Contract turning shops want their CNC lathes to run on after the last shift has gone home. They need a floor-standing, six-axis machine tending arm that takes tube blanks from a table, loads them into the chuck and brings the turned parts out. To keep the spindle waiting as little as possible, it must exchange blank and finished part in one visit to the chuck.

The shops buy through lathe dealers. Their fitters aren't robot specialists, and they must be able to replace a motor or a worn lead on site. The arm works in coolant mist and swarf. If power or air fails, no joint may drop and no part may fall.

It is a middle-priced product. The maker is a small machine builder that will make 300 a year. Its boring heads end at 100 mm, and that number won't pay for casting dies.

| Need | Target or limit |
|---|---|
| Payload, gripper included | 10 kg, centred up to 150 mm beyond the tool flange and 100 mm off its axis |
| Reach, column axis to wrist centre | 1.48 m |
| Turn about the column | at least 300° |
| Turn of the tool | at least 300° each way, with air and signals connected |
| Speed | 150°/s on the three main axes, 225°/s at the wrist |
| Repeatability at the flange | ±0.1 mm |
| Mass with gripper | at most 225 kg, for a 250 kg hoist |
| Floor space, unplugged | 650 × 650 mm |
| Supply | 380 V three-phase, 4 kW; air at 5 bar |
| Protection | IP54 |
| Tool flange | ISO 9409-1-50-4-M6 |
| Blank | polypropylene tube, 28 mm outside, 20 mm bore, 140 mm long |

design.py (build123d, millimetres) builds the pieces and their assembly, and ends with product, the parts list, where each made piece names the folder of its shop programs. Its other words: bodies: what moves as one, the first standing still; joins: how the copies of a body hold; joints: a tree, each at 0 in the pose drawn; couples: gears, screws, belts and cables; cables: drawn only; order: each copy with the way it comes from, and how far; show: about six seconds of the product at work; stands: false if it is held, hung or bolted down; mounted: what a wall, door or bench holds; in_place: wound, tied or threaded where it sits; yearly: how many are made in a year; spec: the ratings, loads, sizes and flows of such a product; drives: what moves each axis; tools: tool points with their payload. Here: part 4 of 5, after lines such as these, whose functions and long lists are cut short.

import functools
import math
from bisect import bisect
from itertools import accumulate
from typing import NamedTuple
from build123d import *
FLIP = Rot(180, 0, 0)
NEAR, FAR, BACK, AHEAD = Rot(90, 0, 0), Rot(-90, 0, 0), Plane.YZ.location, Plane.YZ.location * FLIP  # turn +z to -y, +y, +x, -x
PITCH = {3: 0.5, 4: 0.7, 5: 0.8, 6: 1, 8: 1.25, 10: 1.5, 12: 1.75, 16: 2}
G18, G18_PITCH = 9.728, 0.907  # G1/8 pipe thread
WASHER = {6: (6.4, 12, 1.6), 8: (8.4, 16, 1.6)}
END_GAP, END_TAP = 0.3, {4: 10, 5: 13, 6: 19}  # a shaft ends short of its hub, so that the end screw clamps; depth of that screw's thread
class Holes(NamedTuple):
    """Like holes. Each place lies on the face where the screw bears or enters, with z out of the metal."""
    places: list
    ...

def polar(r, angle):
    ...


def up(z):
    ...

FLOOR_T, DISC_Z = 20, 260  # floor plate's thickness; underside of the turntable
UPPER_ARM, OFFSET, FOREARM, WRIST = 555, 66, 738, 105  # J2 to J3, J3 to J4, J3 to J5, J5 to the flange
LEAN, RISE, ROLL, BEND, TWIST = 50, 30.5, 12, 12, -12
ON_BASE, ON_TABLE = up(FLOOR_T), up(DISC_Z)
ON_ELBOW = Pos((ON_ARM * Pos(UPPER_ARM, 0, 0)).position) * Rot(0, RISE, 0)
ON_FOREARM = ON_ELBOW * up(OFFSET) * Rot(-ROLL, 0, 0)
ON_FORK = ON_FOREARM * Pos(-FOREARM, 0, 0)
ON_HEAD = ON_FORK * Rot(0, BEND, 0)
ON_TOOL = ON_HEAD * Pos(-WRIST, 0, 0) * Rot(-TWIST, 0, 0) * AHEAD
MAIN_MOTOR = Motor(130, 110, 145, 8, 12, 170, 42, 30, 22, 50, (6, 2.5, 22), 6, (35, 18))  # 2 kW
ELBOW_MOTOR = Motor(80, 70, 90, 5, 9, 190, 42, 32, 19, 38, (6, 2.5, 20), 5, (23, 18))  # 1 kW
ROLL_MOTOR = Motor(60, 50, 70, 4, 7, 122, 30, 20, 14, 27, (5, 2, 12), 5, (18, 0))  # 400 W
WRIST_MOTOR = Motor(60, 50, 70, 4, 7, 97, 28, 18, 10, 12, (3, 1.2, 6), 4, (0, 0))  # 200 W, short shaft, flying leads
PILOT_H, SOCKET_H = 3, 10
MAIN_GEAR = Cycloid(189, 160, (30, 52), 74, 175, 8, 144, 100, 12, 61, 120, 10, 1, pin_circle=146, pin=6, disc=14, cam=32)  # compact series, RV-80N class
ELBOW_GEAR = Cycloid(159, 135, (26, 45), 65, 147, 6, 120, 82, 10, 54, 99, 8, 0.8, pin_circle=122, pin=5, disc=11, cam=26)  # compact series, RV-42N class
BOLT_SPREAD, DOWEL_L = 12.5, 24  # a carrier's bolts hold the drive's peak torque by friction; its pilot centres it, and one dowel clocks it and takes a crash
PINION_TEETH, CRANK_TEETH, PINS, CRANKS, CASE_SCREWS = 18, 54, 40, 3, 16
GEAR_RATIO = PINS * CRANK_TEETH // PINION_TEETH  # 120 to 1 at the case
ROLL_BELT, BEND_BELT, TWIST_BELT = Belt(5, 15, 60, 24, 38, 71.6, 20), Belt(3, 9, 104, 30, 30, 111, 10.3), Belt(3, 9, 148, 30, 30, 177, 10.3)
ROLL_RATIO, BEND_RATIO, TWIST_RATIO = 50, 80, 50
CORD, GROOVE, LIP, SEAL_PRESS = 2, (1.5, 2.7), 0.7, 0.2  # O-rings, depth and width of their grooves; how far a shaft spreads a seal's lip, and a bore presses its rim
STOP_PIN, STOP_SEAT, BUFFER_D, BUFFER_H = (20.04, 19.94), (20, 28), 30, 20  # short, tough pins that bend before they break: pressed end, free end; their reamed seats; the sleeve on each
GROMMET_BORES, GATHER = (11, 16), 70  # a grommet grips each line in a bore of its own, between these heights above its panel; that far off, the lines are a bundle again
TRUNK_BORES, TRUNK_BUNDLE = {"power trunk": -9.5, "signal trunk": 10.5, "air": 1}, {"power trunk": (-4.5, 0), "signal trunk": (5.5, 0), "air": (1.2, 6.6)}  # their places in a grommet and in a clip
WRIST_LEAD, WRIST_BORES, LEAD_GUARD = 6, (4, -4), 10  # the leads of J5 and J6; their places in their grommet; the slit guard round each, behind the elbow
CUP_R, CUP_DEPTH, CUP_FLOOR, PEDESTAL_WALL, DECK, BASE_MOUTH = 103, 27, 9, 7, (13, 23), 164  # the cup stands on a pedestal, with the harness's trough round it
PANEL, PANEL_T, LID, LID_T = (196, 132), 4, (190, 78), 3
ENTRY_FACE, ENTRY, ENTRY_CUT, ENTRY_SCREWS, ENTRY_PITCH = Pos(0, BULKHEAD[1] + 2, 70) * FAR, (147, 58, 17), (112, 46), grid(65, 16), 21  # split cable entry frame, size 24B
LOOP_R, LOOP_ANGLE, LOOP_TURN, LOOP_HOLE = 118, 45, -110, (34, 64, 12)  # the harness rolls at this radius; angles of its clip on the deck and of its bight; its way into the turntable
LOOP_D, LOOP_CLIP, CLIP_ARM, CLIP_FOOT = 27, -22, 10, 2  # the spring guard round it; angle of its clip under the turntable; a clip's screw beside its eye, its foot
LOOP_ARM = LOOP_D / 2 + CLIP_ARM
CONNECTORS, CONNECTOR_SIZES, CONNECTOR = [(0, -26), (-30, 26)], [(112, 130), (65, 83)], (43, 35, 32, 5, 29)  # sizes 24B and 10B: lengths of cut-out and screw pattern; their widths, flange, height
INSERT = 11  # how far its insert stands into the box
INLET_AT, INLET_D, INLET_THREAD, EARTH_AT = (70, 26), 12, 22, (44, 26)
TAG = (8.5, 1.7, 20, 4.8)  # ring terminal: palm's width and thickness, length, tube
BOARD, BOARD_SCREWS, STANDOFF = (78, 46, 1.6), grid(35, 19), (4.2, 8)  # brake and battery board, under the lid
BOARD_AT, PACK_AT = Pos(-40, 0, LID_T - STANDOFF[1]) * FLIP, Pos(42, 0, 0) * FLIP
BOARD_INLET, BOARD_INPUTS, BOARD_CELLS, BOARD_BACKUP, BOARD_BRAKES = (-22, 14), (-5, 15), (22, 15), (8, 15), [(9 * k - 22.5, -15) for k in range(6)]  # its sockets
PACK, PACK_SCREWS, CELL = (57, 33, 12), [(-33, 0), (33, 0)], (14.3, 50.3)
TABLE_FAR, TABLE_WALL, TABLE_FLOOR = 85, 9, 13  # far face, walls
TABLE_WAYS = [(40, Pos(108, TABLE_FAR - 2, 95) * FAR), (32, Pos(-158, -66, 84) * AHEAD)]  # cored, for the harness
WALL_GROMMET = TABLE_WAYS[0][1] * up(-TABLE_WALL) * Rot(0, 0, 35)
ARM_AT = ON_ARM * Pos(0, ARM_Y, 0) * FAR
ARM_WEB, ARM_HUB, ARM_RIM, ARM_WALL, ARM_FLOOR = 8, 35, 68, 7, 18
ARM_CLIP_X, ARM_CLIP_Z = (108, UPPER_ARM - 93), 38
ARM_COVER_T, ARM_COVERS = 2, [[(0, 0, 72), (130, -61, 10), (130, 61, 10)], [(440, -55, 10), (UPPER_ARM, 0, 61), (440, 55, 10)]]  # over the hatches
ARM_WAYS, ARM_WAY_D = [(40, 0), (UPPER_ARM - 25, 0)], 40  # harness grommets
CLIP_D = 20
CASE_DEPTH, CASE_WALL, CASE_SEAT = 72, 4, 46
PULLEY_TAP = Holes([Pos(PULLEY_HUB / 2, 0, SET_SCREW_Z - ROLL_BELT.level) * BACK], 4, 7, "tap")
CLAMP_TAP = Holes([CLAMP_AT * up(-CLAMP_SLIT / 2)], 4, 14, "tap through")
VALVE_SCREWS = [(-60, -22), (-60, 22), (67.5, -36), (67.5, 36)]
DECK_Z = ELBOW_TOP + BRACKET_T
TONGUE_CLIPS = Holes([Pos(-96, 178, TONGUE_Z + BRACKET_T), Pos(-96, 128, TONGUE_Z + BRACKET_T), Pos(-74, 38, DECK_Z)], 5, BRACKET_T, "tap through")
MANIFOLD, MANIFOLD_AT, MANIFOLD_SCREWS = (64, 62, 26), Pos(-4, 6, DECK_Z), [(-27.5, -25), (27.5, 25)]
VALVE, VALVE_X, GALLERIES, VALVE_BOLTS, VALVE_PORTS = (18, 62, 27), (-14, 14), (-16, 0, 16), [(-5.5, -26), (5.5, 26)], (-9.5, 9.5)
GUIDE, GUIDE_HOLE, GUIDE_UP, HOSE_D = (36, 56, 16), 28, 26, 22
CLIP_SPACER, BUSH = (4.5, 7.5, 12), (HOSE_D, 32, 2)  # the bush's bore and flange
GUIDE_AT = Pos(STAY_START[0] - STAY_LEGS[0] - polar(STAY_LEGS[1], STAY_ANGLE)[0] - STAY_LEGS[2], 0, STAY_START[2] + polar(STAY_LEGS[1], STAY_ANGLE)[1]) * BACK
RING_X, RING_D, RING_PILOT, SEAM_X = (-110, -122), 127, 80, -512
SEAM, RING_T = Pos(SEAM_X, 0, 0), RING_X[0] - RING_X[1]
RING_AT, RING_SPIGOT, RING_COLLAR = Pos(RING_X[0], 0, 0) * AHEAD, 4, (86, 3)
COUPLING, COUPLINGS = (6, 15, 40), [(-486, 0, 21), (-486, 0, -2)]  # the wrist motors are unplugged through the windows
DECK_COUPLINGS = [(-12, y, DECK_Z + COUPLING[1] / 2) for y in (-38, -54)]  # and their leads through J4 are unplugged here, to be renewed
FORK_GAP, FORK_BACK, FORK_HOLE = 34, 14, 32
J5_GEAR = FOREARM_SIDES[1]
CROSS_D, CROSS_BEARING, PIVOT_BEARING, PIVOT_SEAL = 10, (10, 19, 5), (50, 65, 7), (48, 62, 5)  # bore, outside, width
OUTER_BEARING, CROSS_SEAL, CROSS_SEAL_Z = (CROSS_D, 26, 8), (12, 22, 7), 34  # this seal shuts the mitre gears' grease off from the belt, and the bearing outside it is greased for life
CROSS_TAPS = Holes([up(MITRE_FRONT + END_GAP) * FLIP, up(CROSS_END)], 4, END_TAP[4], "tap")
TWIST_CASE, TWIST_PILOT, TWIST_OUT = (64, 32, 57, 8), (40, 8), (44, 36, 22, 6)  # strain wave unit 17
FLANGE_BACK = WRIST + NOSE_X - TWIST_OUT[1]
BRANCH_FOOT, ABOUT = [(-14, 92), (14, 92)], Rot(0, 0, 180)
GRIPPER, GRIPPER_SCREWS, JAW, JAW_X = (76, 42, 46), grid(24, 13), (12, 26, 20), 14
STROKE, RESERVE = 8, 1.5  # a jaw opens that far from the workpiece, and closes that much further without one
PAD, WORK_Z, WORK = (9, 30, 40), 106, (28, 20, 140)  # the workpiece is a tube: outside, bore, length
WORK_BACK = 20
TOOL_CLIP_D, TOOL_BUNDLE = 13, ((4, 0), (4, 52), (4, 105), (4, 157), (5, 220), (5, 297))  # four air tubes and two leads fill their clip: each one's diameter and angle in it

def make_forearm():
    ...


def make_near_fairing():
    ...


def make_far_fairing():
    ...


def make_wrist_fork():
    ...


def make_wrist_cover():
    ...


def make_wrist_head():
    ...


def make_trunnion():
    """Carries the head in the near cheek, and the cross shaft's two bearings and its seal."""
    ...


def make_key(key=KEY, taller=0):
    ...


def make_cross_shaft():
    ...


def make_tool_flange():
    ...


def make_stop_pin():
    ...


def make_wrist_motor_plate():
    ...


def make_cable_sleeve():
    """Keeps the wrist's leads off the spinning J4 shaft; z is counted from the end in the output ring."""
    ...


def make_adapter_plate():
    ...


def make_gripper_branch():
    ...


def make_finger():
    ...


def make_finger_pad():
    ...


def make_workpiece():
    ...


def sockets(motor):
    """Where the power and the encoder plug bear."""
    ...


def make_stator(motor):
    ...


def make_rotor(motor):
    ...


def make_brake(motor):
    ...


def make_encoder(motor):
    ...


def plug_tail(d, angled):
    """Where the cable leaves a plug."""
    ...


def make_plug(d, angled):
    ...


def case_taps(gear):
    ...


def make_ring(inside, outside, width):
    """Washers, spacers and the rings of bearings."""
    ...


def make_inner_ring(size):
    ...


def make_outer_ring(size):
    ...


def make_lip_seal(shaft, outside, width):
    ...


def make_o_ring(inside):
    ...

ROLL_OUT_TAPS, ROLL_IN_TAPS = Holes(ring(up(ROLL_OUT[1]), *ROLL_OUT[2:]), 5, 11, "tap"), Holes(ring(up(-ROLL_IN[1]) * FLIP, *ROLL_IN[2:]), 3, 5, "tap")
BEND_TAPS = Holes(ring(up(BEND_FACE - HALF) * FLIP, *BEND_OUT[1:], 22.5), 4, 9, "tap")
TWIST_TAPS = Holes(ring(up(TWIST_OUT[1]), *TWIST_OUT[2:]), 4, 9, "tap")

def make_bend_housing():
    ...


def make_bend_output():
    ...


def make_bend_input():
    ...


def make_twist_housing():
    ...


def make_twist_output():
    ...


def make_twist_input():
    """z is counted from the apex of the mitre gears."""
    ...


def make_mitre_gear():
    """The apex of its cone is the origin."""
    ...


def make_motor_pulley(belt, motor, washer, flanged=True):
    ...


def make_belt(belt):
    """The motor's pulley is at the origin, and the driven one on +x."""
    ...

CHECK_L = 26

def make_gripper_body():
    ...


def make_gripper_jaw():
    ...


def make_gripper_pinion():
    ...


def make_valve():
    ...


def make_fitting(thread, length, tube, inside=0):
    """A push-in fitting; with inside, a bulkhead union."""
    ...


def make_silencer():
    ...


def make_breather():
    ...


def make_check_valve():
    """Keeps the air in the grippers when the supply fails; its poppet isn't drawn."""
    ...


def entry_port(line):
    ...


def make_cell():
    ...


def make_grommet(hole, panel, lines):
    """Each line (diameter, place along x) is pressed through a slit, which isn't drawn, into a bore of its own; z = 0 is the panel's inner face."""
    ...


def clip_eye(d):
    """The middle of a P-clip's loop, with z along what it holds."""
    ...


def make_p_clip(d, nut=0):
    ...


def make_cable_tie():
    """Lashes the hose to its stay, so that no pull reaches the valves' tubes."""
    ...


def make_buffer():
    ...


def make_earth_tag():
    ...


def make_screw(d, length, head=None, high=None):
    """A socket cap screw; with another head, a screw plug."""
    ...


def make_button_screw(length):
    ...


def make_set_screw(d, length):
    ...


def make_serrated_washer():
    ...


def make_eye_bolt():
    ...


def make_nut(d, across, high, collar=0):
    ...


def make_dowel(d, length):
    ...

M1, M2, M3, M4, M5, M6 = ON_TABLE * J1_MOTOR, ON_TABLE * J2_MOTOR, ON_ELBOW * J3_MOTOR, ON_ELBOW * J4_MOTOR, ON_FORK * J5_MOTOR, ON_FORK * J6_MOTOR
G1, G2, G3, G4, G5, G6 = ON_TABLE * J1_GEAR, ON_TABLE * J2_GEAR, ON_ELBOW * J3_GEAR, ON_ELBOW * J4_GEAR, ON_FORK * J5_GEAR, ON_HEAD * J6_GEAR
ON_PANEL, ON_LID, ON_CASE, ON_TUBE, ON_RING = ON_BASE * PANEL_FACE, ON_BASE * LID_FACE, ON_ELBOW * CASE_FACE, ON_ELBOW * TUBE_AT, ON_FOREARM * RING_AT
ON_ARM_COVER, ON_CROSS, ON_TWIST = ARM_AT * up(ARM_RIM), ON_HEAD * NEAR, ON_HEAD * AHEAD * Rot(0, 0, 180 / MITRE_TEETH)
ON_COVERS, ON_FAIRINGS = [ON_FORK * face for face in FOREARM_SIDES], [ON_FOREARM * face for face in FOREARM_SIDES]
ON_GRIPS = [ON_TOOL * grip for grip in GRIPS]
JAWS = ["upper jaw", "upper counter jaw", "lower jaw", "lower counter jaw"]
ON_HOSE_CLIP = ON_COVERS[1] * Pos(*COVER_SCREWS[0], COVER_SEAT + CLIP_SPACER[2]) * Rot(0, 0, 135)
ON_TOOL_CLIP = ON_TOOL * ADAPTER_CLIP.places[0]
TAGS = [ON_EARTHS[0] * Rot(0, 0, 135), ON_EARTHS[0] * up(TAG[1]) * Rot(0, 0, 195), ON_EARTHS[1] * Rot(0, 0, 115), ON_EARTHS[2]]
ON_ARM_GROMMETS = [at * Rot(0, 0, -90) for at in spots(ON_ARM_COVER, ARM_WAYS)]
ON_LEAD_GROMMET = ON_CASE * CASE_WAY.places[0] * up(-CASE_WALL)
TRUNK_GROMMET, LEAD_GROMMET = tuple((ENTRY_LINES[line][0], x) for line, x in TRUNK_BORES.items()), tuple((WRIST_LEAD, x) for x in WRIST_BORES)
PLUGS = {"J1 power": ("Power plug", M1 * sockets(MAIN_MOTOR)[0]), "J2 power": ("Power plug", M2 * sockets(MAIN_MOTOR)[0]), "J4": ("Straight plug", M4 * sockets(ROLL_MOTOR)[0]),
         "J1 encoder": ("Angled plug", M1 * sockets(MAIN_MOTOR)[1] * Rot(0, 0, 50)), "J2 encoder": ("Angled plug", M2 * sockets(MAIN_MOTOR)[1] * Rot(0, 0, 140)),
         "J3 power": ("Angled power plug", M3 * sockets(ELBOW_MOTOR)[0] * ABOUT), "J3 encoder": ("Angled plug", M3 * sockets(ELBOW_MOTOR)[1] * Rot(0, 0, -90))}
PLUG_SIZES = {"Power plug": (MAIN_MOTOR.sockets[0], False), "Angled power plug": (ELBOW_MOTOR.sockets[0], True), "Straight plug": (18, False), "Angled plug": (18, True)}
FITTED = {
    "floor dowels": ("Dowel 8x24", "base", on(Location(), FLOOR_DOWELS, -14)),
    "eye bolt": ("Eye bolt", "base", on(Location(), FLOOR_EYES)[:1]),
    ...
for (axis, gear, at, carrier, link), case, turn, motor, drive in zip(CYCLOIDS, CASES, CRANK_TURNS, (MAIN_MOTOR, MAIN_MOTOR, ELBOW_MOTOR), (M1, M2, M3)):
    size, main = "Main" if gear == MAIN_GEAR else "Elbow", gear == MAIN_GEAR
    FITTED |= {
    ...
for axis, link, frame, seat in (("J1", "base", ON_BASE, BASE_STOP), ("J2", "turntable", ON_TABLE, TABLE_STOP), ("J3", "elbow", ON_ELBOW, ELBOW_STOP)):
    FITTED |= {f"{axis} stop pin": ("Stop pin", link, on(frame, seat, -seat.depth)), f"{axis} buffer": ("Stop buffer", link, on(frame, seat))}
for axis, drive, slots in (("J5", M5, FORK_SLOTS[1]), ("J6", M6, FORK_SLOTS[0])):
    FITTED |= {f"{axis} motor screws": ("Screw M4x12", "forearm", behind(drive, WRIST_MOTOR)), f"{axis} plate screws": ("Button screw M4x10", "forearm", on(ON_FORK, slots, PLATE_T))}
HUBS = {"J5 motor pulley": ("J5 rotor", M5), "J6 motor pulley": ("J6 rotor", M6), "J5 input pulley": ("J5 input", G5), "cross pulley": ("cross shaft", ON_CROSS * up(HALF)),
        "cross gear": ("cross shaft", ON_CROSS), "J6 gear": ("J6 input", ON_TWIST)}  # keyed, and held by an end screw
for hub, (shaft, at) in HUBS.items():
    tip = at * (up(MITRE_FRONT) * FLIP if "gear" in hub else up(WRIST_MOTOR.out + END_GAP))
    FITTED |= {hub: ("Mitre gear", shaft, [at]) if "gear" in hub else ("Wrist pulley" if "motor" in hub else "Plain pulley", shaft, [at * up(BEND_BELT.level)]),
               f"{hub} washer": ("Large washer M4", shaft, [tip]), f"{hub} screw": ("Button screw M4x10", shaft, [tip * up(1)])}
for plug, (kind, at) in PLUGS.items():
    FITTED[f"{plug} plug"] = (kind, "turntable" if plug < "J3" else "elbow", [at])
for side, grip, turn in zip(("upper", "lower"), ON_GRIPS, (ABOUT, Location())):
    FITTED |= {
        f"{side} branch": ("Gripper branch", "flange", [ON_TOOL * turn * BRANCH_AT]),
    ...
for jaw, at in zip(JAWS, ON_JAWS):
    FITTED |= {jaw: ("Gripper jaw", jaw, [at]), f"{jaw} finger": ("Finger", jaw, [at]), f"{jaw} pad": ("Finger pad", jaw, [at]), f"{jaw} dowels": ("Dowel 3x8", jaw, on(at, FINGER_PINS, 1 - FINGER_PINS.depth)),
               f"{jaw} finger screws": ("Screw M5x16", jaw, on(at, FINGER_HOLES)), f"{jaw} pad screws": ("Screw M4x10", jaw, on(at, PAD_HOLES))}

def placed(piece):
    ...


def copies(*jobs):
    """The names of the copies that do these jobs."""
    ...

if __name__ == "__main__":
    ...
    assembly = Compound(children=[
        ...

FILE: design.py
        ON_RING * up(RING_T + RING_SPIGOT) * FLIP * make_cable_sleeve(),  # Cable sleeve-1
        ON_FOREARM * make_forearm(),  # Forearm-1
        ON_FAIRINGS[0] * make_near_fairing(),  # Near fairing-1
        ON_FAIRINGS[1] * make_far_fairing(),  # Far fairing-1
        ON_FORK * make_wrist_fork(),  # Wrist fork-1
        *[p * make_wrist_cover() for p in ON_COVERS],  # Wrist cover
        ON_HOSE_CLIP * up(-CLIP_SPACER[2]) * make_ring(*CLIP_SPACER),  # Clip spacer-1
        ON_HOSE_CLIP * make_p_clip(HOSE_D),  # Hose clip-1
        *[p * make_stator(WRIST_MOTOR) for p in (M5, M6)],  # Wrist motor stator
        *[p * make_rotor(WRIST_MOTOR) for p in (M5, M6)],  # Wrist motor rotor
        *[p * make_brake(WRIST_MOTOR) for p in (M5, M6)],  # Wrist motor brake
        *[p * make_encoder(WRIST_MOTOR) for p in (M5, M6)],  # Wrist motor encoder
        *[p * make_wrist_motor_plate() for p in (M5, M6)],  # Wrist motor plate
        *[p * make_motor_pulley(BEND_BELT, WRIST_MOTOR, 12) for p in placed("Wrist pulley")],  # Wrist pulley
        *[p * make_motor_pulley(BEND_BELT, WRIST_MOTOR, 12, False) for p in placed("Plain pulley")],  # Plain pulley
        M5 * up(BEND_BELT.level) * ABOUT * make_belt(BEND_BELT),  # Bend belt-1
        M6 * up(TWIST_BELT.level) * ABOUT * make_belt(TWIST_BELT),  # Twist belt-1
        G5 * make_bend_housing(),  # Bend reducer housing-1
        G5 * make_bend_input(),  # Bend reducer input-1
        ON_HEAD * J5_GEAR * make_bend_output(),  # Bend reducer output-1
        ON_COVERS[0] * FLIP * make_outer_ring(PIVOT_BEARING),  # Pivot bearing outer ring-1
        ON_COVERS[0] * FLIP * make_inner_ring(PIVOT_BEARING),  # Pivot bearing inner ring-1
        ON_FORK * NEAR * up(FORK_GAP) * make_lip_seal(*PIVOT_SEAL),  # Pivot seal-1
        ON_HEAD * make_wrist_head(),  # Wrist head-1
        ON_CROSS * make_trunnion(),  # Trunnion-1
        ON_CROSS * make_cross_shaft(),  # Cross shaft-1
        *[p * make_inner_ring(CROSS_BEARING) for p in placed("Cross bearing inner ring")],  # Cross bearing inner ring
        *[p * make_outer_ring(CROSS_BEARING) for p in placed("Cross bearing outer ring")],  # Cross bearing outer ring
        *[p * make_inner_ring(OUTER_BEARING) for p in placed("Pulley bearing inner ring")],  # Pulley bearing inner ring
        *[p * make_outer_ring(OUTER_BEARING) for p in placed("Pulley bearing outer ring")],  # Pulley bearing outer ring
        *[p * make_lip_seal(*CROSS_SEAL) for p in placed("Cross seal")],  # Cross seal
        *[p * make_key() for p in placed("Key")],  # Key
        *[p * make_mitre_gear() for p in placed("Mitre gear")],  # Mitre gear
        G6 * make_twist_housing(),  # Twist reducer housing-1
        ON_TWIST * make_twist_input(),  # Twist reducer input-1
        ON_TOOL * up(-FLANGE_BACK - TWIST_OUT[1]) * make_twist_output(),  # Twist reducer output-1
        ON_TOOL * make_tool_flange(),  # Tool flange-1
        ON_TOOL * make_adapter_plate(),  # Adapter plate-1
        *[p * make_p_clip(TOOL_CLIP_D) for p in placed("Tool clip")],  # Tool clip
        *[p * make_gripper_branch() for p in placed("Gripper branch")],  # Gripper branch
        *[p * make_gripper_body() for p in placed("Gripper body")],  # Gripper body
        *[p * make_gripper_jaw() for p in placed("Gripper jaw")],  # Gripper jaw
        *[p * make_gripper_pinion() for p in placed("Gripper pinion")],  # Gripper pinion
        *[p * make_finger() for p in placed("Finger")],  # Finger
        *[p * make_finger_pad() for p in placed("Finger pad")],  # Finger pad
        ON_GRIPS[0] * Pos(0, -WORK_BACK, WORK_Z) * FAR * make_workpiece(),  # Workpiece-1
        *[p * make_valve() for p in placed("Solenoid valve")],  # Solenoid valve
        *[p * make_fitting(5, 4, 4) for p in placed("Push-in fitting M5")],  # Push-in fitting M5
        *[p * make_check_valve() for p in placed("Check valve")],  # Check valve
        *[p * make_silencer() for p in placed("Silencer")],  # Silencer
        *[p * make_breather() for p in placed("Breather")],  # Breather
        *[p * make_plug(*PLUG_SIZES["Power plug"]) for p in placed("Power plug")],  # Power plug
        *[p * make_plug(*PLUG_SIZES["Angled power plug"]) for p in placed("Angled power plug")],  # Angled power plug
        *[p * make_plug(*PLUG_SIZES["Straight plug"]) for p in placed("Straight plug")],  # Straight plug
        *[p * make_plug(*PLUG_SIZES["Angled plug"]) for p in placed("Angled plug")],  # Angled plug
        *[p * make_cell() for p in placed("Lithium cell")],  # Lithium cell
        *[p * make_ring(3, *STANDOFF) for p in placed("Standoff")],  # Standoff
        *[p * make_grommet(ARM_WAY_D, ARM_COVER_T, TRUNK_GROMMET) for p in placed("Harness grommet")],  # Harness grommet
        *[p * make_p_clip(CLIP_D) for p in placed("Cable clip")],  # Cable clip
        *[p * make_p_clip(LOOP_D, 4) for p in placed("Loop clip")],  # Loop clip
        *[p * make_p_clip(LOOP_D) for p in placed("Deck clip")],  # Deck clip
        *[p * make_cable_tie() for p in placed("Cable tie")],  # Cable tie
        *[p * make_grommet(TABLE_WAYS[0][0], TABLE_WALL, TRUNK_GROMMET) for p in placed("Wall grommet")],  # Wall grommet
        *[p * make_ring(*COUPLING) for p in placed("Lead coupling")],  # Lead coupling
        *[p * make_earth_tag() for p in placed("Earth tag")],  # Earth tag
        *[p * make_serrated_washer() for p in placed("Serrated washer")],  # Serrated washer
        *[p * make_eye_bolt() for p in placed("Eye bolt")],  # Eye bolt
        *[p * make_button_screw(6) for p in placed("Blanking screw")],  # Blanking screw
        *[p * make_set_screw(G18, 8) for p in placed("Taper plug")],  # Taper plug
        *[p * make_stop_pin() for p in placed("Stop pin")],  # Stop pin
        *[p * make_buffer() for p in placed("Stop buffer")],  # Stop buffer
        *[p * make_screw(G18, 8, 14, 3) for p in placed("Grease plug")],  # Grease plug
        *[p * make_button_screw(10) for p in placed("Button screw M4x10")],  # Button screw M4x10
        *[p * make_button_screw(12) for p in placed("Button screw M4x12")],  # Button screw M4x12
        *[p * make_dowel(3, 8) for p in placed("Dowel 3x8")],  # Dowel 3x8
        *[p * make_dowel(5, 14) for p in placed("Dowel 5x14")],  # Dowel 5x14
        *[p * make_dowel(6, 14) for p in placed("Dowel 6x14")],  # Dowel 6x14
        *[p * make_dowel(8, DOWEL_L) for p in placed("Dowel 8x24")],  # Dowel 8x24
        *[p * make_dowel(10, DOWEL_L) for p in placed("Dowel 10x24")],  # Dowel 10x24
        *[p * make_ring(4.3, 12, 1) for p in placed("Large washer M4")],  # Large washer M4
        *[p * make_ring(5.3, 20, 1.2) for p in placed("Large washer M5")],  # Large washer M5
        *[p * make_nut(5, 8, 4.7, 1.5) for p in placed("Lock nut M5")],  # Lock nut M5
        *[p * make_o_ring(72) for p in placed("O-ring 72")],  # O-ring 72
        *[p * make_o_ring(110) for p in placed("O-ring 110")],  # O-ring 110
        *[p * make_o_ring(112) for p in placed("O-ring 112")],  # O-ring 112
        *[p * make_o_ring(132) for p in placed("O-ring 132")],  # O-ring 132
        *[p * make_o_ring(134) for p in placed("O-ring 134")],  # O-ring 134
        *[p * make_o_ring(157) for p in placed("O-ring 157")],  # O-ring 157
        *[p * make_screw(3, 6) for p in placed("Screw M3x6")],  # Screw M3x6
        *[p * make_screw(3, 8) for p in placed("Screw M3x8")],  # Screw M3x8
        *[p * make_screw(3, 10) for p in placed("Screw M3x10")],  # Screw M3x10
        *[p * make_screw(3, 35) for p in placed("Screw M3x35")],  # Screw M3x35
        *[p * make_screw(3, 40) for p in placed("Screw M3x40")],  # Screw M3x40
        *[p * make_screw(4, 10) for p in placed("Screw M4x10")],  # Screw M4x10
        *[p * make_screw(4, 12) for p in placed("Screw M4x12")],  # Screw M4x12
        *[p * make_screw(4, 16) for p in placed("Screw M4x16")],  # Screw M4x16
        *[p * make_screw(4, 30) for p in placed("Screw M4x30")],  # Screw M4x30
        *[p * make_screw(4, 75) for p in placed("Screw M4x75")],  # Screw M4x75
        *[p * make_screw(5, 10) for p in placed("Screw M5x10")],  # Screw M5x10
        *[p * make_screw(5, 12) for p in placed("Screw M5x12")],  # Screw M5x12
        *[p * make_screw(5, 16) for p in placed("Screw M5x16")],  # Screw M5x16
        *[p * make_screw(5, 20) for p in placed("Screw M5x20")],  # Screw M5x20
        *[p * make_screw(5, 25) for p in placed("Screw M5x25")],  # Screw M5x25
        *[p * make_screw(5, 40) for p in placed("Screw M5x40")],  # Screw M5x40
        *[p * make_screw(5, 55) for p in placed("Screw M5x55")],  # Screw M5x55
        *[p * make_screw(5, 110) for p in placed("Screw M5x110")],  # Screw M5x110
        *[p * make_screw(6, 20) for p in placed("Screw M6x20")],  # Screw M6x20
        *[p * make_screw(6, 25) for p in placed("Screw M6x25")],  # Screw M6x25
        *[p * make_screw(6, 45) for p in placed("Screw M6x45")],  # Screw M6x45
        *[p * make_screw(6, 70) for p in placed("Screw M6x70")],  # Screw M6x70
        *[p * make_screw(8, 10) for p in placed("Screw M8x10")],  # Screw M8x10
        *[p * make_screw(8, 25) for p in placed("Screw M8x25")],  # Screw M8x25
        *[p * make_screw(8, 50) for p in placed("Screw M8x50")],  # Screw M8x50
        *[p * make_screw(10, 40) for p in placed("Screw M10x40")],  # Screw M10x40
        *[p * make_screw(10, 75) for p in placed("Screw M10x75")],  # Screw M10x75
        *[p * make_screw(12, 80) for p in placed("Screw M12x80")],  # Screw M12x80
        *[p * make_screw(16, 40) for p in placed("Screw M16x40")],  # Screw M16x40
        *[p * make_set_screw(4, 6) for p in placed("Set screw M4x6")],  # Set screw M4x6
        *[p * make_set_screw(6, 6) for p in placed("Set screw M6x6")],  # Set screw M6x6
        *[p * make_ring(5.3, 10, 1) for p in placed("Washer M5")],  # Washer M5
        *[p * make_ring(*WASHER[6]) for p in placed("Washer M6")],  # Washer M6
        *[p * make_ring(*WASHER[8]) for p in placed("Washer M8")],  # Washer M8
        *[p * make_ring(10.5, 20, 2) for p in placed("Washer M10")],  # Washer M10
        *[p * make_ring(17, 30, 3) for p in placed("Washer M16")],  # Washer M16
    ])


# ---- The product
def point(frame, *p):
    return [round(v, 3) for v in (frame * Pos(*p or (0, 0, 0))).position]


def way(frame):
    return [round(v, 6) for v in Plane(frame).z_dir]


def made(name, material, finish, **more):
    return {name: {"folder": name.lower().replace(" ", "_"), "material": material, "finish": finish, **more}}


def threads(*groups):
    return [{"male": False, "d": h.d, "pitch": PITCH[h.d], "from": point(p), "to": point(p, 0, 0, -h.depth)} for h in groups for p in h.places]


def thread(d, pitch, frame, start, end, male=True):
    return [{"male": male, "d": d, "pitch": pitch, "from": point(frame, 0, 0, start), "to": point(frame, 0, 0, end)}]


def bought(name, material, finish, grams, tapped=None, **more):
    return {"bought": name, "material": material, "finish": finish, "grams": grams, **({"threads": tapped} if tapped else {}), **more}


def servo(size, motor, name, grams):
    male = [thread(d, 1, at, 0, SOCKET_H - 2) if d else None for d, at in zip(motor.sockets, sockets(motor))]
    return {f"{size} motor stator": bought(name, "steel", BLACK, round(0.58 * grams), male[0]),
            f"{size} motor rotor": bought(name, "steel", "bright steel", round(0.2 * grams), threads(Holes([up(motor.out)], motor.end_screw, END_TAP[motor.end_screw]))),
            f"{size} motor brake": bought(name, "steel", BLACK, round(0.17 * grams)),
            f"{size} motor encoder": bought(name, "aluminium", BLACK, round(0.05 * grams), male[1])}


def cycloid(size, gear, name, grams):
    return {f"{size} reducer carrier": bought(name, "alloy steel", "grey steel", round(0.35 * grams)),
            f"{size} reducer disc": bought(name, "bearing steel", "bright steel", round(0.11 * grams)),
            f"{size} reducer case": bought(name, "alloy steel", "blackened steel", round(0.26 * grams), threads(case_taps(gear))),
            f"{size} reducer crank": bought(name, "alloy steel", "bright steel", round(0.035 * grams)),
            f"{size} reducer bearing": bought(name, "bearing steel", "bright steel", round(0.03 * grams)),
            f"{size} reducer seal": bought(name, "rubber FKM", "black rubber", round(0.004 * grams))}


def strain_wave(size, name, grams, output, shaft):
    return {f"{size} reducer housing": bought(name, "alloy steel", "grey steel", grams[0]), f"{size} reducer output": bought(name, "bearing steel", "bright steel", grams[1], threads(output)),
            f"{size} reducer input": bought(name, "alloy steel", "bright steel", grams[2], threads(shaft))}


def timing_belt(belt, grams):
    return bought(f"timing belt round-tooth {belt.pitch} mm, {belt.width} wide, endless, {belt.teeth * belt.pitch} long, {belt.teeth} teeth", "rubber", "black rubber", grams, flexible=True)


def hinge(name, parent, child, frame, travel=None):
    return {"name": name, "type": "hinge", "on": parent, "moves": child, "at": point(frame), "axis": way(frame), **({"range": travel} if travel else {})}


def spins(name, parent, frame):
    return hinge(name, parent, name, frame)


def couple(follows, drive, ratio, follower, driver, **more):
    return {"follows": follows, "drive": drive, **({"ratio": ratio} if ratio else {}), "between": [follower, driver], **more}


def motor_unit(size, k=1):
    return [f"{size} motor {part}-{k}" for part in ("stator", "rotor", "brake", "encoder")]


def wave_unit(size):
    return [f"{size} reducer {part}-1" for part in ("housing", "output", "input")]


def put(frame, travel, *names):
    """A step: the copies come down the frame's z axis."""
    return {"put": list(names), "from": way(frame), "travel": travel}


def steered(frame, names, *moves):
    """A step of several straight moves, given in the frame from the copies' place outward."""
    return {"put": names, "path": [point(Pos(-frame.position) * frame, *move) for move in moves]}


def fit(*jobs, travel=None):
    """A step for each job; its parts come down their own axis, a screw by its length."""
    return [put(FITTED[job][2][0], travel or (int(FITTED[job][0].split("x")[-1]) + 2 if "crew M" in FITTED[job][0] else 14), *copies(job)) for job in jobs]


def group(name, first, *steps):
    return {"group": name, "steps": [{"put": first}, *steps]}

def stop(axis):
    return fit(f"{axis} stop pin", f"{axis} buffer", travel=STOP_SEAT[1] + 2)


def keyed(hub, side=Location()):
    return [put(HUBS[hub][1] * side, 20, *copies(hub)), *fit(f"{hub} washer", f"{hub} screw")]


def main_drive(axis, size, k, motor, at, travel):
    """A motor with its pinion goes into mesh."""
    return [group(f"{axis} motor", motor_unit(size, k), put(at, 35, f"{size} pinion-{k}"), *fit(f"{axis} end screw"), put(at, 130, *copies(f"{axis} motor O-ring"))),
            put(at * FLIP, travel, f"@{axis} motor"), *fit(f"{axis} motor screws")]


def reducer(axis, size, k, at):
    parts = [f"{size} reducer carrier-{k}", f"{size} reducer case-{k}", *copies(f"{axis} bearings", f"{axis} lip seal", f"{axis} disc 1", f"{axis} disc 2", *(f"{axis} crank {n + 1}" for n in range(CRANKS)))]
    return [group(f"{axis} reducer", parts, put(at * FLIP, 14, *copies(f"{axis} dowel")), put(at * FLIP, 14, *copies(f"{axis} carrier O-ring")), put(at, 25, *copies(f"{axis} case O-ring"))),
            put(at, 60, f"@{axis} reducer"), *fit(f"{axis} carrier screws")]


def wrist_drive(axis, k, at):
    return [group(f"{axis} motor", motor_unit("Wrist", k), put(at, 20, f"Wrist motor plate-{k}"), *fit(f"{axis} motor screws")), put(at, 110, f"@{axis} motor"), *fit(f"{axis} plate screws")]


def gripper(side, at, jaws):
    steps = [group(f"{side} branch", copies(f"{side} branch"), *fit(f"{side} foot dowels", f"{side} gripper dowels")), put(at * FLIP, 10, f"@{side} branch"), *fit(f"{side} gripper screws", f"{side} fittings")]
    for jaw in jaws:
        frame = FITTED[jaw][2][0]
        steps += [group(f"{jaw} finger", copies(f"{jaw} finger"), put(frame * AHEAD, 10, *copies(f"{jaw} pad")), *fit(f"{jaw} pad screws", f"{jaw} dowels")),
                  put(frame * BACK, 30, f"@{jaw} finger"), *fit(f"{jaw} finger screws")]
    return [group(f"{side} gripper", copies(f"{side} gripper", f"{side} pinion", *jaws), *steps), put(ON_TOOL, 40, f"@{side} gripper"), *fit(f"{side} foot screws")]


def leg(body, frame, *points):
    """Points that a cable passes, in a frame on that body."""
    return [(body, (frame * Pos(*p)).position) for p in points]


def end(body, frame, straight=8):
    """A cable's last stretch, into the place along its z axis."""
    return leg(body, frame, (0, 0, straight), (0, 0, 0))


def headings(run):
    steps = [b[1] - a[1] for a, b in zip(run, run[1:])]
    return [t.normalized() for t in (steps[0], *(a / a.length ** 2 + b / b.length ** 2 for a, b in zip(steps, steps[1:])), steps[-1])]


def plugged(plug):
    kind, at = PLUGS[plug]
    return end(FITTED[f"{plug} plug"][1], at * plug_tail(*PLUG_SIZES[kind]))


def bundled(run, a, b, side=(1, 0, 0)):
    """One line of a bundle that follows the run, at (a, b) from its middle; at the run's start, a lies along side."""
    side, line = Vector(side), []
    for (link, p), t in zip(run, headings(run)):
        side = (side - t * side.dot(t)).normalized()
        line.append((link, p + side * a + t.cross(side) * b))
    return line


def sealed(body, grommet, panel, x):
    """Outward through the bore at x of a grommet."""
    return leg(body, grommet, *((x, 0, panel + z) for z in GROMMET_BORES))


def cable(d, finish, *legs):
    run = [p for points in legs for p in points]
    return {"d": d, "finish": finish, "through": [[body, [round(v, 1) for v in p], [round(v, 3) for v in t]] for (body, p), t in zip(run, headings(run))]}


YELLOW, NAVY, GREY, BLACK = "#f2b705 paint", "#20262e paint", "#44474f paint", "#17171a paint"
CYCLOID_NAME = f"two-stage cycloidal reducer, compact {{}} class, {PINS} pins, {CRANKS} cranks, {GEAR_RATIO} to 1, {{}} N m at 15 rpm of its output, {{}} N m in acceleration, with main bearings and seal"
ROLL_NAME = (f"cycloidal reducer with hollow shaft, single stage, {ROLL_RATIO} to 1, 100 N m, with seal and two tapered roller main bearings "
             "for a tilting moment of 550 N m, and of 1100 N m in an emergency stop")  # J2 and J3 together ask 400 N m of it at rated load, and J3's peak torque up to 770
GRIPPER_NAME = "parallel gripper, double-acting air cylinder of 25 mm bore with rack and pinion, 130 N at 5 bar, with a closing spring that keeps 40 N without air, and jaw switch"
HARDWARE = {"Screw": "ISO4762 {}", "Button screw": "ISO7380 {}", "Set screw": "ISO4026 {}", "Washer": "ISO7089 {}", "Lock nut": "ISO7040 {}", "Dowel": "ISO2338 {}", "O-ring": f"ORING {{}}x{CORD}"}
LINKS = {
    "base": [],
    "turntable": ["Turntable-1", "Stop dog-1", "Zero block-1", *(f"Main {part}-{k}" for part in ("motor stator", "motor brake", "motor encoder", "reducer carrier") for k in (1, 2))],
    "upper arm": ["Upper arm-1", "Arm cover-1", "Arm tip cover-1", "Main reducer case-2", "Elbow reducer case-1"],
    "elbow": ["Elbow housing-1", "Elbow reducer carrier-1", *(f"{size} motor {part}-1" for size in ("Elbow", "Roll") for part in ("stator", "brake", "encoder")), "Roll motor plate-1", "Roll belt-1",
              "Roll bearing outer ring-1", "Bearing cap-1", "Roll reducer housing-1", "Belt cover-1", "Sleeve bush-1", "Wrist lead grommet-1", "Valve bracket-1", "Manifold-1", "Stay block-1", "Hose stay-1", "Hose guide-1", "Hose bush-1"],
    "forearm": ["Forearm-1", "Roll reducer output-1", "Output ring-1", "Cable sleeve-1", "Near fairing-1", "Far fairing-1", "Wrist fork-1", "Clip spacer-1", "Hose clip-1", "Bend belt-1", "Twist belt-1",
                *(f"Wrist {part}-{k}" for part in ("cover", "motor stator", "motor brake", "motor encoder", "motor plate") for k in (1, 2)), "Bend reducer housing-1", "Pivot bearing outer ring-1", "Pivot seal-1"],
    "head": ["Wrist head-1", "Bend reducer output-1", "Trunnion-1", "Pivot bearing inner ring-1", "Twist reducer housing-1"],
    "flange": ["Tool flange-1", "Twist reducer output-1", "Adapter plate-1", "Workpiece-1"],
    "J1 rotor": ["Main motor rotor-1", "Main pinion-1"], "J2 rotor": ["Main motor rotor-2", "Main pinion-2"], "J3 rotor": ["Elbow motor rotor-1", "Elbow pinion-1"],
    "J4 rotor": ["Roll motor rotor-1", "Roll pulley-1"], "J4 shaft": ["Roll shaft-1", "Roll reducer input-1", "Roll bearing inner ring-1", "Hollow pulley-1"],
    "J5 rotor": ["Wrist motor rotor-1"], "J5 input": ["Bend reducer input-1"], "J6 rotor": ["Wrist motor rotor-2"], "cross shaft": ["Cross shaft-1"], "J6 input": ["Twist reducer input-1"]}
for job, (_, link, _) in FITTED.items():
    LINKS[link] = LINKS.get(link, []) + copies(job)
PINIONS = {"J1": ("Main pinion-1", "Main reducer carrier-1", PINS), "J2": ("Main pinion-2", "Main reducer case-2", PINS), "J3": ("Elbow pinion-1", "Elbow reducer carrier-1", -PINS)}
PINNED = {"Floor plate-1": ["floor dowels"], "Base-1": ["J1 stop pin"], "Turntable-1": ["J2 stop pin"], "Elbow housing-1": ["J3 stop pin"],
          "Main reducer carrier-1": ["J1 dowel"], "Main reducer carrier-2": ["J2 dowel"], "Elbow reducer carrier-1": ["J3 dowel"],
          "Wrist fork-1": ["fork dowels"], "Bend reducer output-1": ["head dowel"], "Twist reducer output-1": ["flange pin"], "Tool flange-1": ["flange dowel"],
          **{copies(f"{jaw} finger")[0]: [f"{jaw} dowels"] for jaw in JAWS},
          **{copies(f"{side} branch")[0]: [f"{side} foot dowels", f"{side} gripper dowels"] for side in ("upper", "lower")}}
J3_POSE = RISE - LEAN
JAW_RANGES = [[0, STROKE], [-STROKE - RESERVE, 0]]  # the upper jaws end on the workpiece


LOOP_Z = (DECK[1] + LOOP_D / 2 + CLIP_FOOT, DISC_Z - FLOOR_T - LOOP_D / 2 - CLIP_FOOT)


def round_j1(r, angle, along, z):
    return (*polar(r, angle - math.degrees(along / r)), z)


def rolling(lane=0.0, layer=0.0):
    """From the clip on the deck, round the bight that rolls as J1 turns, to the clip under the turntable. lane: outward; layer: to the loop's outside."""
    r, low, high = LOOP_R + lane, LOOP_Z[0] - layer, LOOP_Z[1] + layer
    lower = [round_j1(r + out * LOOP_ARM, LOOP_ANGLE - back, 0, low) for back, out in ((-4, 1), (4, 1), (30, 0.8), (60, 0.4), (90, 0.1), (125, 0))]
    bight = [round_j1(r, LOOP_TURN, along, (low + high) / 2 - drop) for drop, along in (polar((high - low) / 2, a) for a in range(0, 181, 30))]
    upper = [round_j1(r, a, 0, high) for a in (LOOP_TURN + 28, LOOP_TURN + 56, LOOP_CLIP - 4, LOOP_CLIP + 3)]
    return leg("base", ON_BASE, *lower, *bight[:4]) + leg("turntable", ON_BASE, *bight[4:], *upper)


def waist(line, source, lane, layer):
    """From a connector through the entry frame, along the spring guard, and up into the turntable."""
    r, rise, port = LOOP_R + lane, 44, ON_BASE * ENTRY_FACE * entry_port(line)
    x, _, z = point(ENTRY_FACE * entry_port(line))
    start = end("base", ON_PANEL * Pos(*source, PANEL_T - INLET_THREAD if line == "air" else -INSERT) * FLIP, 3)[::-1]
    gather = [(x + (60 - x) / 4, 152 + lane, z - 3), round_j1(r + LOOP_ARM + 2, LOOP_ANGLE + 15, 0, LOOP_Z[0] - layer + (z - LOOP_Z[0]) / 3)]
    leave = [round_j1(r, 0, rise - 12 - along, LOOP_Z[1] + rise - drop) for drop, along in (polar(rise + layer, a) for a in (45, 90))]
    return start + leg("base", port, (0, 0, ENTRY[2] + 2), (0, 0, ENTRY[2]), (0, 0, 0), (0, 0, -3)) + leg("base", ON_BASE, *gather) + rolling(lane, layer) + leg("turntable", ON_BASE, *leave)


LEAD, AIR, EARTH, GREEN = "black rubber", "#d9d2ae plastic", "#9cc01e plastic", "#6fcf7a plastic"
CLIPPED = ARM_CLIP_Z + CLIP_D / 2 + CLIP_FOOT
SAGGED = CLIPPED - 5
EYES = [(p * clip_eye(CLIP_D)).position for p in TONGUE_CLIPS.places]
FAN_X, FAN_Z = EYES[2].X, EYES[2].Z
TO_WALL = leg("turntable", ON_TABLE, (111, 14, 50), (109, 28, 82), (108, 60, 95))
ROUND_J2 = (leg("turntable", ON_TABLE, (119, 128, 98), (148, 144, 107), (186, 147, 119), (219, 161, 123), (233, 191, 109), (219, 220, 87), (184, 233, 73), (100, 238, 70), (-10, 252, 100), (-105, 282, 136), (-178, 308, 186))
            + leg("upper arm", ARM_AT, (-26, 0, 202), (22, 0, 158), (ARM_WAYS[0][0] - 1, 0, 110)))
BEND_R = ARM_RIM + ARM_COVER_T + GROMMET_BORES[0] - CLIPPED
TURN_IN = [(BEND_R - along, CLIPPED + BEND_R - drop) for along, drop in (polar(BEND_R, a) for a in (30, 60, 90))]
IN_ARM = leg("upper arm", ARM_AT, *((ARM_WAYS[0][0] + x, 0, z) for x, z in TURN_IN), (ARM_CLIP_X[0], 0, CLIPPED), *((x, 0, SAGGED) for x in (145, 215, UPPER_ARM / 2, 350, 425)), (ARM_CLIP_X[1], 0, CLIPPED),
             *((ARM_WAYS[1][0] - x, 0, z) for x, z in TURN_IN[::-1]))
# From the bracket's top, down its tongue and across the upper arm's plane; then a loop that lies wholly beyond the arm, and twists as J3 turns
ROUND_J3 = (leg("elbow", ON_ELBOW, *((FAN_X, y, FAN_Z) for y in (0, EYES[2].Y - 6, EYES[2].Y + 8)), (-53, 65, 195), (-57, 79, 180), (-63, 84, 160), (-69, 89, 140), (-73, 103, 125),
                *((EYES[1].X, y, EYES[1].Z) for y in (EYES[1].Y - 6, EYES[1].Y + 6, EYES[0].Y + 6)), (-68, 256, 104), (-48, 312, 68), (-24, 318, 14), (-11, 276, -18))
            + leg("upper arm", ARM_AT, (ARM_WAYS[1][0], 0, 130)))
WRIST_LOOPS = [[(142, -46, 190), (201, -38, 176), (249, -26, 153), (273, -14, 116), (260, -4, 80), (226, 3, 66)],
               [(143, -60, 181), (197, -56, 158), (253, -50, 128), (290, -40, 88), (303, -32, 46), (278, -22, 8), (232, -12, 8), (202, -6, 34), (186, -4, 58)]]
HOSE = [(-100, 0, 297), (-180, 0, 292), (-280, 0, 299), *(tuple((GUIDE_AT * Pos(0, GUIDE_UP, z)).position) for z in (GUIDE[2], -8)), (-458, 18, 282)]
HOSE_BIGHT = [(218, 19, 150), (168, 107, 55), (175, 131, 44), (183, 165, 13), (177, 175, -22), (153, 160, -59), (122, 125, -65), (98, 93, -38)]  # hangs behind the wrist, and pays out as J4 turns
HOSE_RUN = leg("elbow", ON_ELBOW, *HOSE) + leg("forearm", ON_FORK, *HOSE_BIGHT) + end("forearm", ON_HOSE_CLIP * clip_eye(HOSE_D) * FLIP * up(-10), 20)
TAPE_W, TAPE_T = 16, 1.2  # three wraps of tape round the hose, ahead of its guide
# J6's service loop stands open behind the wrist. Only the hose clip and the tool clip hold it, and J6 winds it round its own housing, a whole turn each way
J6_LOOP = leg("forearm", ON_FORK, (18, 138, 38), (20, 197, 4), (5, 235, -40)) + leg("head", ON_HEAD, (-42, 226, -82), (-76, 178, -76), (-82, 160, -68))
TOOL_LINES = (leg("forearm", ON_HOSE_CLIP * clip_eye(HOSE_D), (0, 0, -10), (0, 0, 12)) + leg("forearm", ON_FORK, (39, 90, 53)) + J6_LOOP + leg("flange", ON_TOOL, (64, -48, -42))
              + leg("flange", ON_TOOL_CLIP * clip_eye(TOOL_CLIP_D), (0, 0, -6), (0, 0, 6)) + leg("flange", ON_TOOL, (28, -31, 37), (-30, 0, 46)))  # and on through the gripper's arch
REAR_CLIP = [(VALVE_SCREWS[2][0] + x, VALVE_SCREWS[2][1] - CLIP_D / 2 - CLIP_ARM, DECK_Z + CLIP_D / 2 + CLIP_FOOT) for x in (-7, 12)]


def gathered(run, line, side, lay=1):
    """One line of the trunk along the run: in the bundle, but spread to its own bore near a grommet."""
    (a, b), mouths = TRUNK_BUNDLE[line], [(at * up(sum(GROMMET_BORES) / 2)).position for at in (ON_TABLE * WALL_GROMMET, *ON_ARM_GROMMETS)]
    share = lambda p: min(1, *(((p - mouth).length / GATHER) ** 2 for mouth in mouths))
    return [(link, p + (q - p) * share(middle)) for (link, middle), (_, p), (_, q) in zip(run, bundled(run, TRUNK_BORES[line], 0, side), bundled(run, a, lay * b, side))]


def trunk(line):
    """Out of the turntable, round J2, along the upper arm, round J3 and onto the valve bracket."""
    x, wall, (first, last) = TRUNK_BORES[line], ON_TABLE * WALL_GROMMET, ON_ARM_GROMMETS
    return (gathered(TO_WALL[::-1], line, Plane(wall).x_dir, -1)[::-1] + sealed("turntable", wall, TABLE_WALL, x) + gathered(ROUND_J2[::-1], line, Plane(first).x_dir)[::-1]
            + sealed("upper arm", first, ARM_COVER_T, x)[::-1] + gathered(IN_ARM, line, Plane(first).x_dir, -1) + sealed("upper arm", last, ARM_COVER_T, x)
            + gathered(ROUND_J3, line, -Plane(ON_ELBOW).x_dir)[::-1])


def fanned(line, *points):
    """A branch, from its trunk's end on the valve bracket."""
    return leg("elbow", ON_ELBOW, *((FAN_X - TRUNK_BUNDLE[line][0], y, FAN_Z) for y in (14, 0)), *points)


def wrist_loop(k):
    return leg("elbow", ON_ELBOW, *((x, y + LEAD_GUARD * (0.5 - k), z) for x, y, z in REAR_CLIP), *WRIST_LOOPS[k])


coupled = lambda link, frame, at, side: end(link, frame * Pos(at) * (BACK * up(COUPLING[2] - 6) if side > 0 else AHEAD * up(-6)), 10)
hosed = lambda k: leg("elbow", ON_ELBOW * Pos(HOSE[0]), *((x, *polar(5.5, 60 * k)) for x in (6, -10)))
tool_line = lambda k, *last: bundled(TOOL_LINES, *polar((TOOL_CLIP_D - TOOL_BUNDLE[k][0]) / 2, TOOL_BUNDLE[k][1])) + leg("flange", ON_TOOL, *last)
socket_on_board = lambda at: end("base", ON_LID * BOARD_AT * Pos(*at, BOARD[2]), 12)
contact = lambda k, x, y: end("base", ON_PANEL * Pos(*CONNECTORS[k]) * Pos(x, y, -INSERT) * FLIP, 12)
crimped = lambda tag, link="base": end(link, tag * Pos(TAG[2] - TAG[0] / 2, 0, TAG[3] / 2) * BACK)
CABLES = [
    # In the connector box: the brake supply and the six release signals to the board, a pair from it to each motor's lead, the cells, the backup line and its return, and earth to the plate and the base
    *(cable(2, finish, contact(0, 26, y)[::-1], leg("base", ON_BASE, (0, 226 + 2 * s, 112), (-50, 216 + 2 * s, 116)), socket_on_board((BOARD_INLET[0] + 2 * s, BOARD_INLET[1])))
      for s, y, finish in ((-1, -12, "red plastic"), (1, -8, "black plastic"))),
    cable(4, LEAD, contact(1, -14, -12)[::-1], leg("base", ON_BASE, (-45, 226, 88)), socket_on_board(BOARD_INPUTS)),
    *(cable(2.5, LEAD, socket_on_board(at)[::-1], end("base", ON_BASE * ENTRY_FACE * entry_port(line) * Pos(x, -3, ENTRY[2])))
      for at, line, x in zip(BOARD_BRAKES, ("J1 power", "J2 power", *["power trunk"] * 4), (0, 0, -3, -1, 1, 3))),
    *(cable(1.5, finish, end("base", ON_LID * PACK_AT * Pos(-PACK[0] / 2, 6 * s, 8) * AHEAD, 6)[::-1], leg("base", ON_BASE, (-3, 221 - 4 * s, 131), (-12 - s, 215 - 2 * s, 127)),
            socket_on_board((BOARD_CELLS[0] - 2 * s, BOARD_CELLS[1]))) for s, finish in ((1, "red plastic"), (0, "black plastic"), (-1, "red plastic"))),
    *(cable(2, finish, socket_on_board((BOARD_BACKUP[0] + 2 * k, BOARD_BACKUP[1]))[::-1], leg("base", ON_BASE, (-50 + 4 * k, 208, 110 - k), (-74 + 4 * k, 216, 95 - 2 * k), (-72 + 5 * k, 232, 62)), contact(1, -29 + 6 * k, -6))
      for k, finish in enumerate(("red plastic", "black plastic"))),
    cable(3, EARTH, contact(0, 50, 8)[::-1], leg("base", ON_BASE, (34, 240, 84), (20, 252, 74)), crimped(TAGS[0])),
    cable(3, EARTH, crimped(TAGS[1])[::-1], leg("base", ON_BASE, (12, 254, 35), (23, 244, 21), (49, 246, 16)), crimped(TAGS[2])),
    # Through J1, in a greased spring guard
    cable(LOOP_D, "grey steel", rolling()),
    cable(8, LEAD, waist("J1 power", (-37, -26), -1.7, -8.3), leg("turntable", ON_TABLE, (132, -4, 75), (175, 0, 120), (171, 0, 158)), plugged("J1 power")),
    cable(6, LEAD, waist("J1 encoder", (-50, 26), -4.9, 8.2), leg("turntable", ON_TABLE, (116, -24, 80), (100, -44, 140), (90, -42, 185)), plugged("J1 encoder")),
    cable(8, LEAD, waist("J2 power", (-20, -26), 2.1, 8.2), leg("turntable", ON_TABLE, (100, -42, 60), (40, -76, 58), (-40, -80, 58), (-110, -70, 76), (-158, -70, 82), (-195, -61, 74), (-218, -67, 40), (-208, -100, 19), (-187, -127, 37), (-181, -129, 80)), plugged("J2 power")),
    cable(6, LEAD, waist("J2 encoder", (-32, 26), 5.3, -7.9), leg("turntable", ON_TABLE, (104, -42, 72), (42, -80, 66), (-40, -80, 67), (-110, -62, 84), (-158, -61, 88), (-196, -74, 92), (-196, -98, 112), (-160, -122, 128), (-146, -152, 160)),
          plugged("J2 encoder")),
    cable(11, LEAD, waist("power trunk", (14, -18), -7, 0), trunk("power trunk")),
    cable(9, LEAD, waist("signal trunk", (-12, 26), 3, -0.6), trunk("signal trunk")),
    cable(6, "black plastic", waist("air", INLET_AT, 8.2, 4.8), trunk("air")[:-5], leg("elbow", ON_ELBOW, (-52, 88, 190), (-30, 70, 210), (4, 52, 205), (62, 47, 201), (84, 41, 201), (91, 24, 201), (84, 10, 201)),
          end("elbow", FITTED["supply fitting"][2][0] * up(CHECK_L), 16)),
    # The trunks' cores fan out at the clips; each branch is drawn as a cable of its own
    cable(3, EARTH, leg("upper arm", ARM_AT * Pos(ARM_CLIP_X[0], 0, CLIPPED), (0, 4.5, 0), (16, 5, -1), (32, 9, -4), (38, 20, -7), (31, 29, -9)), crimped(TAGS[3], "upper arm")),
    cable(9, LEAD, fanned("power trunk", (-48, -30, 206), (-44, -60, 205), (-32, -90, 187), (-18, -122, 158), (12, -152, 128), (50, -167, 98), (67, -171, 64)), plugged("J3 power")),
    cable(6, LEAD, fanned("signal trunk", (-60, -30, 201), (-60, -64, 199), (-54, -100, 180), (-12, -150, 124), (4, -192, 86), (6, -240, 60), (8, -295, 28), (24, -334, 6), (56, -326, 0)), plugged("J3 encoder")),
    cable(7, LEAD, fanned("power trunk", (-45, -32, 211), (-28, -68, 211), (-10, -102, 197), (-4, -129, 172), (8, -121, 143)), plugged("J4")),
    *(cable(WRIST_LEAD, LEAD, fanned("power trunk", (-45, at[1] / 2 - 3, 197)), coupled("elbow", ON_ELBOW, at, -1)) for at in DECK_COUPLINGS),
    # The wrist's leads hang in two guarded loops behind the belt cover, on the near side of the upper arm's plane, and twist in the J4 sleeve
    *(cable(WRIST_LEAD, LEAD, coupled("elbow", ON_ELBOW, first, 1)[::-1], wrist_loop(k), sealed("elbow", ON_LEAD_GROMMET, CASE_WALL, y)[::-1],
            leg("forearm", ON_FOREARM, (100, y, 0), (-130, y, 0), (-180, y, 0), (-250, 4 * y, -24), (-320, 3.5 * y, 18), (-385, 2.5 * y, last[2] - 22)), coupled("forearm", ON_FOREARM, last, 1))
      for k, (y, first, last) in enumerate(zip(WRIST_BORES, DECK_COUPLINGS, COUPLINGS))),
    *(cable(LEAD_GUARD, LEAD, wrist_loop(k)) for k in range(2)),
    *(cable(WRIST_LEAD, LEAD, coupled("forearm", ON_FOREARM, at, -1)[::-1], leg("forearm", ON_FOREARM, *last), leg("forearm", ON_FORK, *points))  # the wrist motors' own leads
      for at, last, points in ((COUPLINGS[0], [(SEAM_X, 0, 25)], [(212, 0, 30.5), (204, 0, 33.5), (190, 0, 35), (155, 0, 37), (135, 0, 34), (124, 0, 30)]),
                               (COUPLINGS[1], [(SEAM_X, 0, 0)], [(TWIST_BELT.span + WRIST_MOTOR.side / 2, 0, 0)]))),
    *(cable(3, LEAD, fanned("signal trunk", (-54 + x / 7, -12, 216), (-47 + x / 7, 6, 242), (x / 2 - 32, 36, 266), (x - 6, 54, 262), (x - 4, 54, DECK_Z + MANIFOLD[2] + VALVE[2] + 6))) for x in VALVE_X),
    # Four air tubes and the two jaw switches' leads run loose in the hose, and aren't drawn inside it
    cable(HOSE_D, "black plastic", HOSE_RUN),
    *(cable(HOSE_D + 2 * TAPE_T, "black plastic", [(link, p + t * side * TAPE_W / 2) for side in (-1, 1)]) for (link, p), t in list(zip(HOSE_RUN, headings(HOSE_RUN)))[len(HOSE) - 1:][:3]),
    *(cable(4, AIR, end("elbow", at * up(17))[::-1], leg("elbow", at, (-7, 0, 42 + 4 * (k // 2)), (-36 - 14 * (k // 2), 0, 57)), hosed(k)) for k, at in enumerate(FITTED["valve fittings"][2])),
    *(cable(5, GREEN, fanned("signal trunk", *points), hosed(k))
      for k, points in ((4, [(-60, -22, 211), (-61, -32, 234), (-64, -16, 258), (-68, -6, 282)]), (5, [(-54, -24, 216), (-42, -34, 248), (-40, -10, 294), (-66, -4, 308)]))),
    *(cable(TOOL_CLIP_D + 2 * TAPE_T, "black plastic", [(link, p + t * side * TAPE_W / 2) for side in (-1, 1)])  # tape keeps the loop's lines together
      for (link, p), t in zip(TOOL_LINES, headings(TOOL_LINES)) if (link, p) in J6_LOOP[:-1]),
    *(cable(4, AIR, tool_line(k, (-72, side * 18, 56 + 6 * (k % 2)), (-86, side * (50 + 8 * (k % 2)), 76)), end("flange", at * up(17), 18))
      for k, (side, at) in enumerate((side, at) for side, name in ((-1, "upper"), (1, "lower")) for at in FITTED[f"{name} fittings"][2])),
    *(cable(5, GREEN, tool_line(k, (-56, side * 14, 70), (-62, side * 44, 104)), end("flange", grip * Pos(2, GRIPPER[1] / 2 + 3, 29) * FAR, 16)) for k, side, grip in zip((4, 5), (-1, 1), ON_GRIPS))]

product = {
    "name": "Six-axis machine tending arm with a double gripper",
    "yearly": 300,
    "pieces": {
        **made("Floor plate", "mild steel S235", "#77786f paint"), **made("Base", "ductile iron", NAVY), **made("Connector plate", "mild steel S235", NAVY),
        **made("Battery lid", "mild steel S235", NAVY), **made("Brake board", "FR4", "green plastic"),
        **made("Turntable", "ductile iron", YELLOW), **made("Stop dog", "alloy steel 42CrMo4", "blackened steel"), **made("Zero block", "aluminium 6061-T6", YELLOW),
        **made("Main pinion", "case-hardening steel 16MnCr5", "bright steel"), **made("Stop pin", "alloy steel 42CrMo4", "blackened steel"),
        **made("Upper arm", "aluminium A356", YELLOW), **made("Arm cover", "aluminium 5052-H32", YELLOW), **made("Arm tip cover", "aluminium 5052-H32", YELLOW),
        **made("Elbow housing", "aluminium A356", YELLOW), **made("Elbow pinion", "case-hardening steel 16MnCr5", "bright steel"), **made("Belt cover", "aluminium A356", YELLOW),
        **made("Roll motor plate", "mild steel S235", "zinc steel"), **made("Bearing cap", "mild steel S235", "zinc steel"),
        **made("Roll shaft", "steel C45", "blackened steel"), **made("Output ring", "aluminium 6061-T6", YELLOW),
        **made("Cable sleeve", "acetal (POM)", "white plastic"), **made("Forearm", "aluminium A356", YELLOW), **made("Near fairing", "PA12", GREY), **made("Far fairing", "PA12", GREY),
        **made("Wrist fork", "aluminium A356", GREY), **made("Wrist cover", "aluminium A356", GREY), **made("Wrist motor plate", "mild steel S235", "zinc steel"),
        **made("Wrist head", "aluminium A356", GREY), **made("Trunnion", "steel C45", "bright steel"), **made("Cross shaft", "steel C45", "bright steel"), **made("Tool flange", "stainless steel 303", "bright steel"),
        **made("Valve bracket", "mild steel S235", BLACK), **made("Manifold", "aluminium 6061-T6", "aluminium"), **made("Stay block", "aluminium 6061-T6", "aluminium"),
        **made("Hose stay", "steel C45", BLACK), **made("Hose guide", "aluminium 6061-T6", "aluminium"), **made("Hose bush", "acetal (POM)", "black plastic"),
        **made("Adapter plate", "aluminium 6061-T6", "aluminium"), **made("Gripper branch", "aluminium 6061-T6", "aluminium"), **made("Finger", "aluminium 6061-T6", "grey anodised aluminium"),
        **made("Finger pad", "phenolic laminate", "#9a7426 plastic"),
        "Workpiece": bought("tube blank 28 x 4 x 140, to be turned", "PP", "#c9dcae plastic", 36, prop=True),
        **servo("Main", MAIN_MOTOR, "AC servo motor 2 kW, 6.4 N m, 3000 rpm, 130 flange, with 24 V brake and absolute encoder", 8200),
        **servo("Elbow", ELBOW_MOTOR, "AC servo motor 1 kW, 3.2 N m, 3000 rpm, 80 flange, with 24 V brake and absolute encoder", 3900),
        **servo("Roll", ROLL_MOTOR, "AC servo motor 400 W, 1.27 N m, 3000 rpm, 60 flange, with 24 V brake and absolute encoder", 1700),
        **servo("Wrist", WRIST_MOTOR, "AC servo motor 200 W, 0.64 N m, 3000 rpm, 60 flange, with 24 V brake and absolute encoder", 1200),
        **cycloid("Main", MAIN_GEAR, CYCLOID_NAME.format("RV-80N", 784, 1960), 10500),
        **cycloid("Elbow", ELBOW_GEAR, CYCLOID_NAME.format("RV-42N", 412, 1029), 6300),
        "Roll reducer housing": bought(ROLL_NAME, "alloy steel", "grey steel", 860), "Roll reducer output": bought(ROLL_NAME, "bearing steel", "bright steel", 900, threads(ROLL_OUT_TAPS)),
        "Roll reducer input": bought(ROLL_NAME, "alloy steel", "bright steel", 190, threads(ROLL_IN_TAPS)),
        "Roll reducer bearing": bought(ROLL_NAME, "bearing steel", "bright steel", 105), "Roll reducer seal": bought(ROLL_NAME, "rubber FKM", "black rubber", 6),

        **strain_wave("Bend", "strain wave reducer, flat unit 20 with input shaft and two dowel holes, 80 to 1, 34 N m", (380, 260, 50), BEND_TAPS, Holes([up(WRIST_MOTOR.out)], 4, END_TAP[4])),
        **strain_wave("Twist", "strain wave reducer, unit 17 with input shaft and two dowel holes, 50 to 1, 16 N m", (420, 200, 70), TWIST_TAPS, Holes(CROSS_TAPS.places[:1], 4, END_TAP[4])),
        "Roll belt": timing_belt(ROLL_BELT, 17), "Bend belt": timing_belt(BEND_BELT, 6), "Twist belt": timing_belt(TWIST_BELT, 9),
        "Roll pulley": bought("timing pulley HTD 5M, 24 teeth, 15 mm belt, bore 14, keyway", "aluminium", "aluminium", 42),
        "Hollow pulley": bought("timing pulley HTD 5M, 38 teeth, 15 mm belt, no flanges, bore 35, clamp hub and set screw", "aluminium", "aluminium", 130, threads(PULLEY_TAP, CLAMP_TAP)),
        "Wrist pulley": bought("timing pulley HTD 3M, 30 teeth, 9 mm belt, bore 10, keyway", "aluminium", "aluminium", 16),
        "Plain pulley": bought("timing pulley HTD 3M, 30 teeth, 9 mm belt, no flanges, bore 10, keyway", "aluminium", "aluminium", 12),
        "Sleeve bush": bought("sintered bronze bush 28 x 32 x 20, ISO 2795", "sintered bronze", "bronze", 25),
        "Mitre gear": bought("mitre gear, module 1.25, 20 teeth, bore 10, keyway, hardened", "alloy steel", "blackened steel", 26),
        "Key": bought("parallel key DIN 6885 A 3x3x7", "steel", "bright steel", 0.5),
        **{f"{size} bearing {part} ring": {"bought": name} for size, name in (("Pulley", "BEARING 6000"), ("Cross", "BEARING 6800")) for part in ("inner", "outer")},
        **{f"Roll bearing {part} ring": bought("deep groove ball bearing 6807-2RS, 35 x 47 x 7, 4.7 kN", "bearing steel", "bright steel", grams) for part, grams in (("inner", 10), ("outer", 19))},
        "Wave washer": bought("wave spring washer for bearing 6204, 46.6 x 39.2 x 0.6, 90 N", "spring steel", "bright steel", 2.3, flexible=True),
        "Cross seal": bought("rotary shaft seal 12 x 22 x 7, type A, nbr", "rubber", "black rubber", 4.1),
        **{f"Pivot bearing {part} ring": bought("thin section bearing 50 x 65 x 7, radial, 6.1 kN", "bearing steel", "bright steel", grams) for part, grams in (("inner", 20), ("outer", 32))},
        "Pivot seal": bought("rotary shaft seal 48 x 62 x 5, NBR", "rubber NBR", "black rubber", 6),
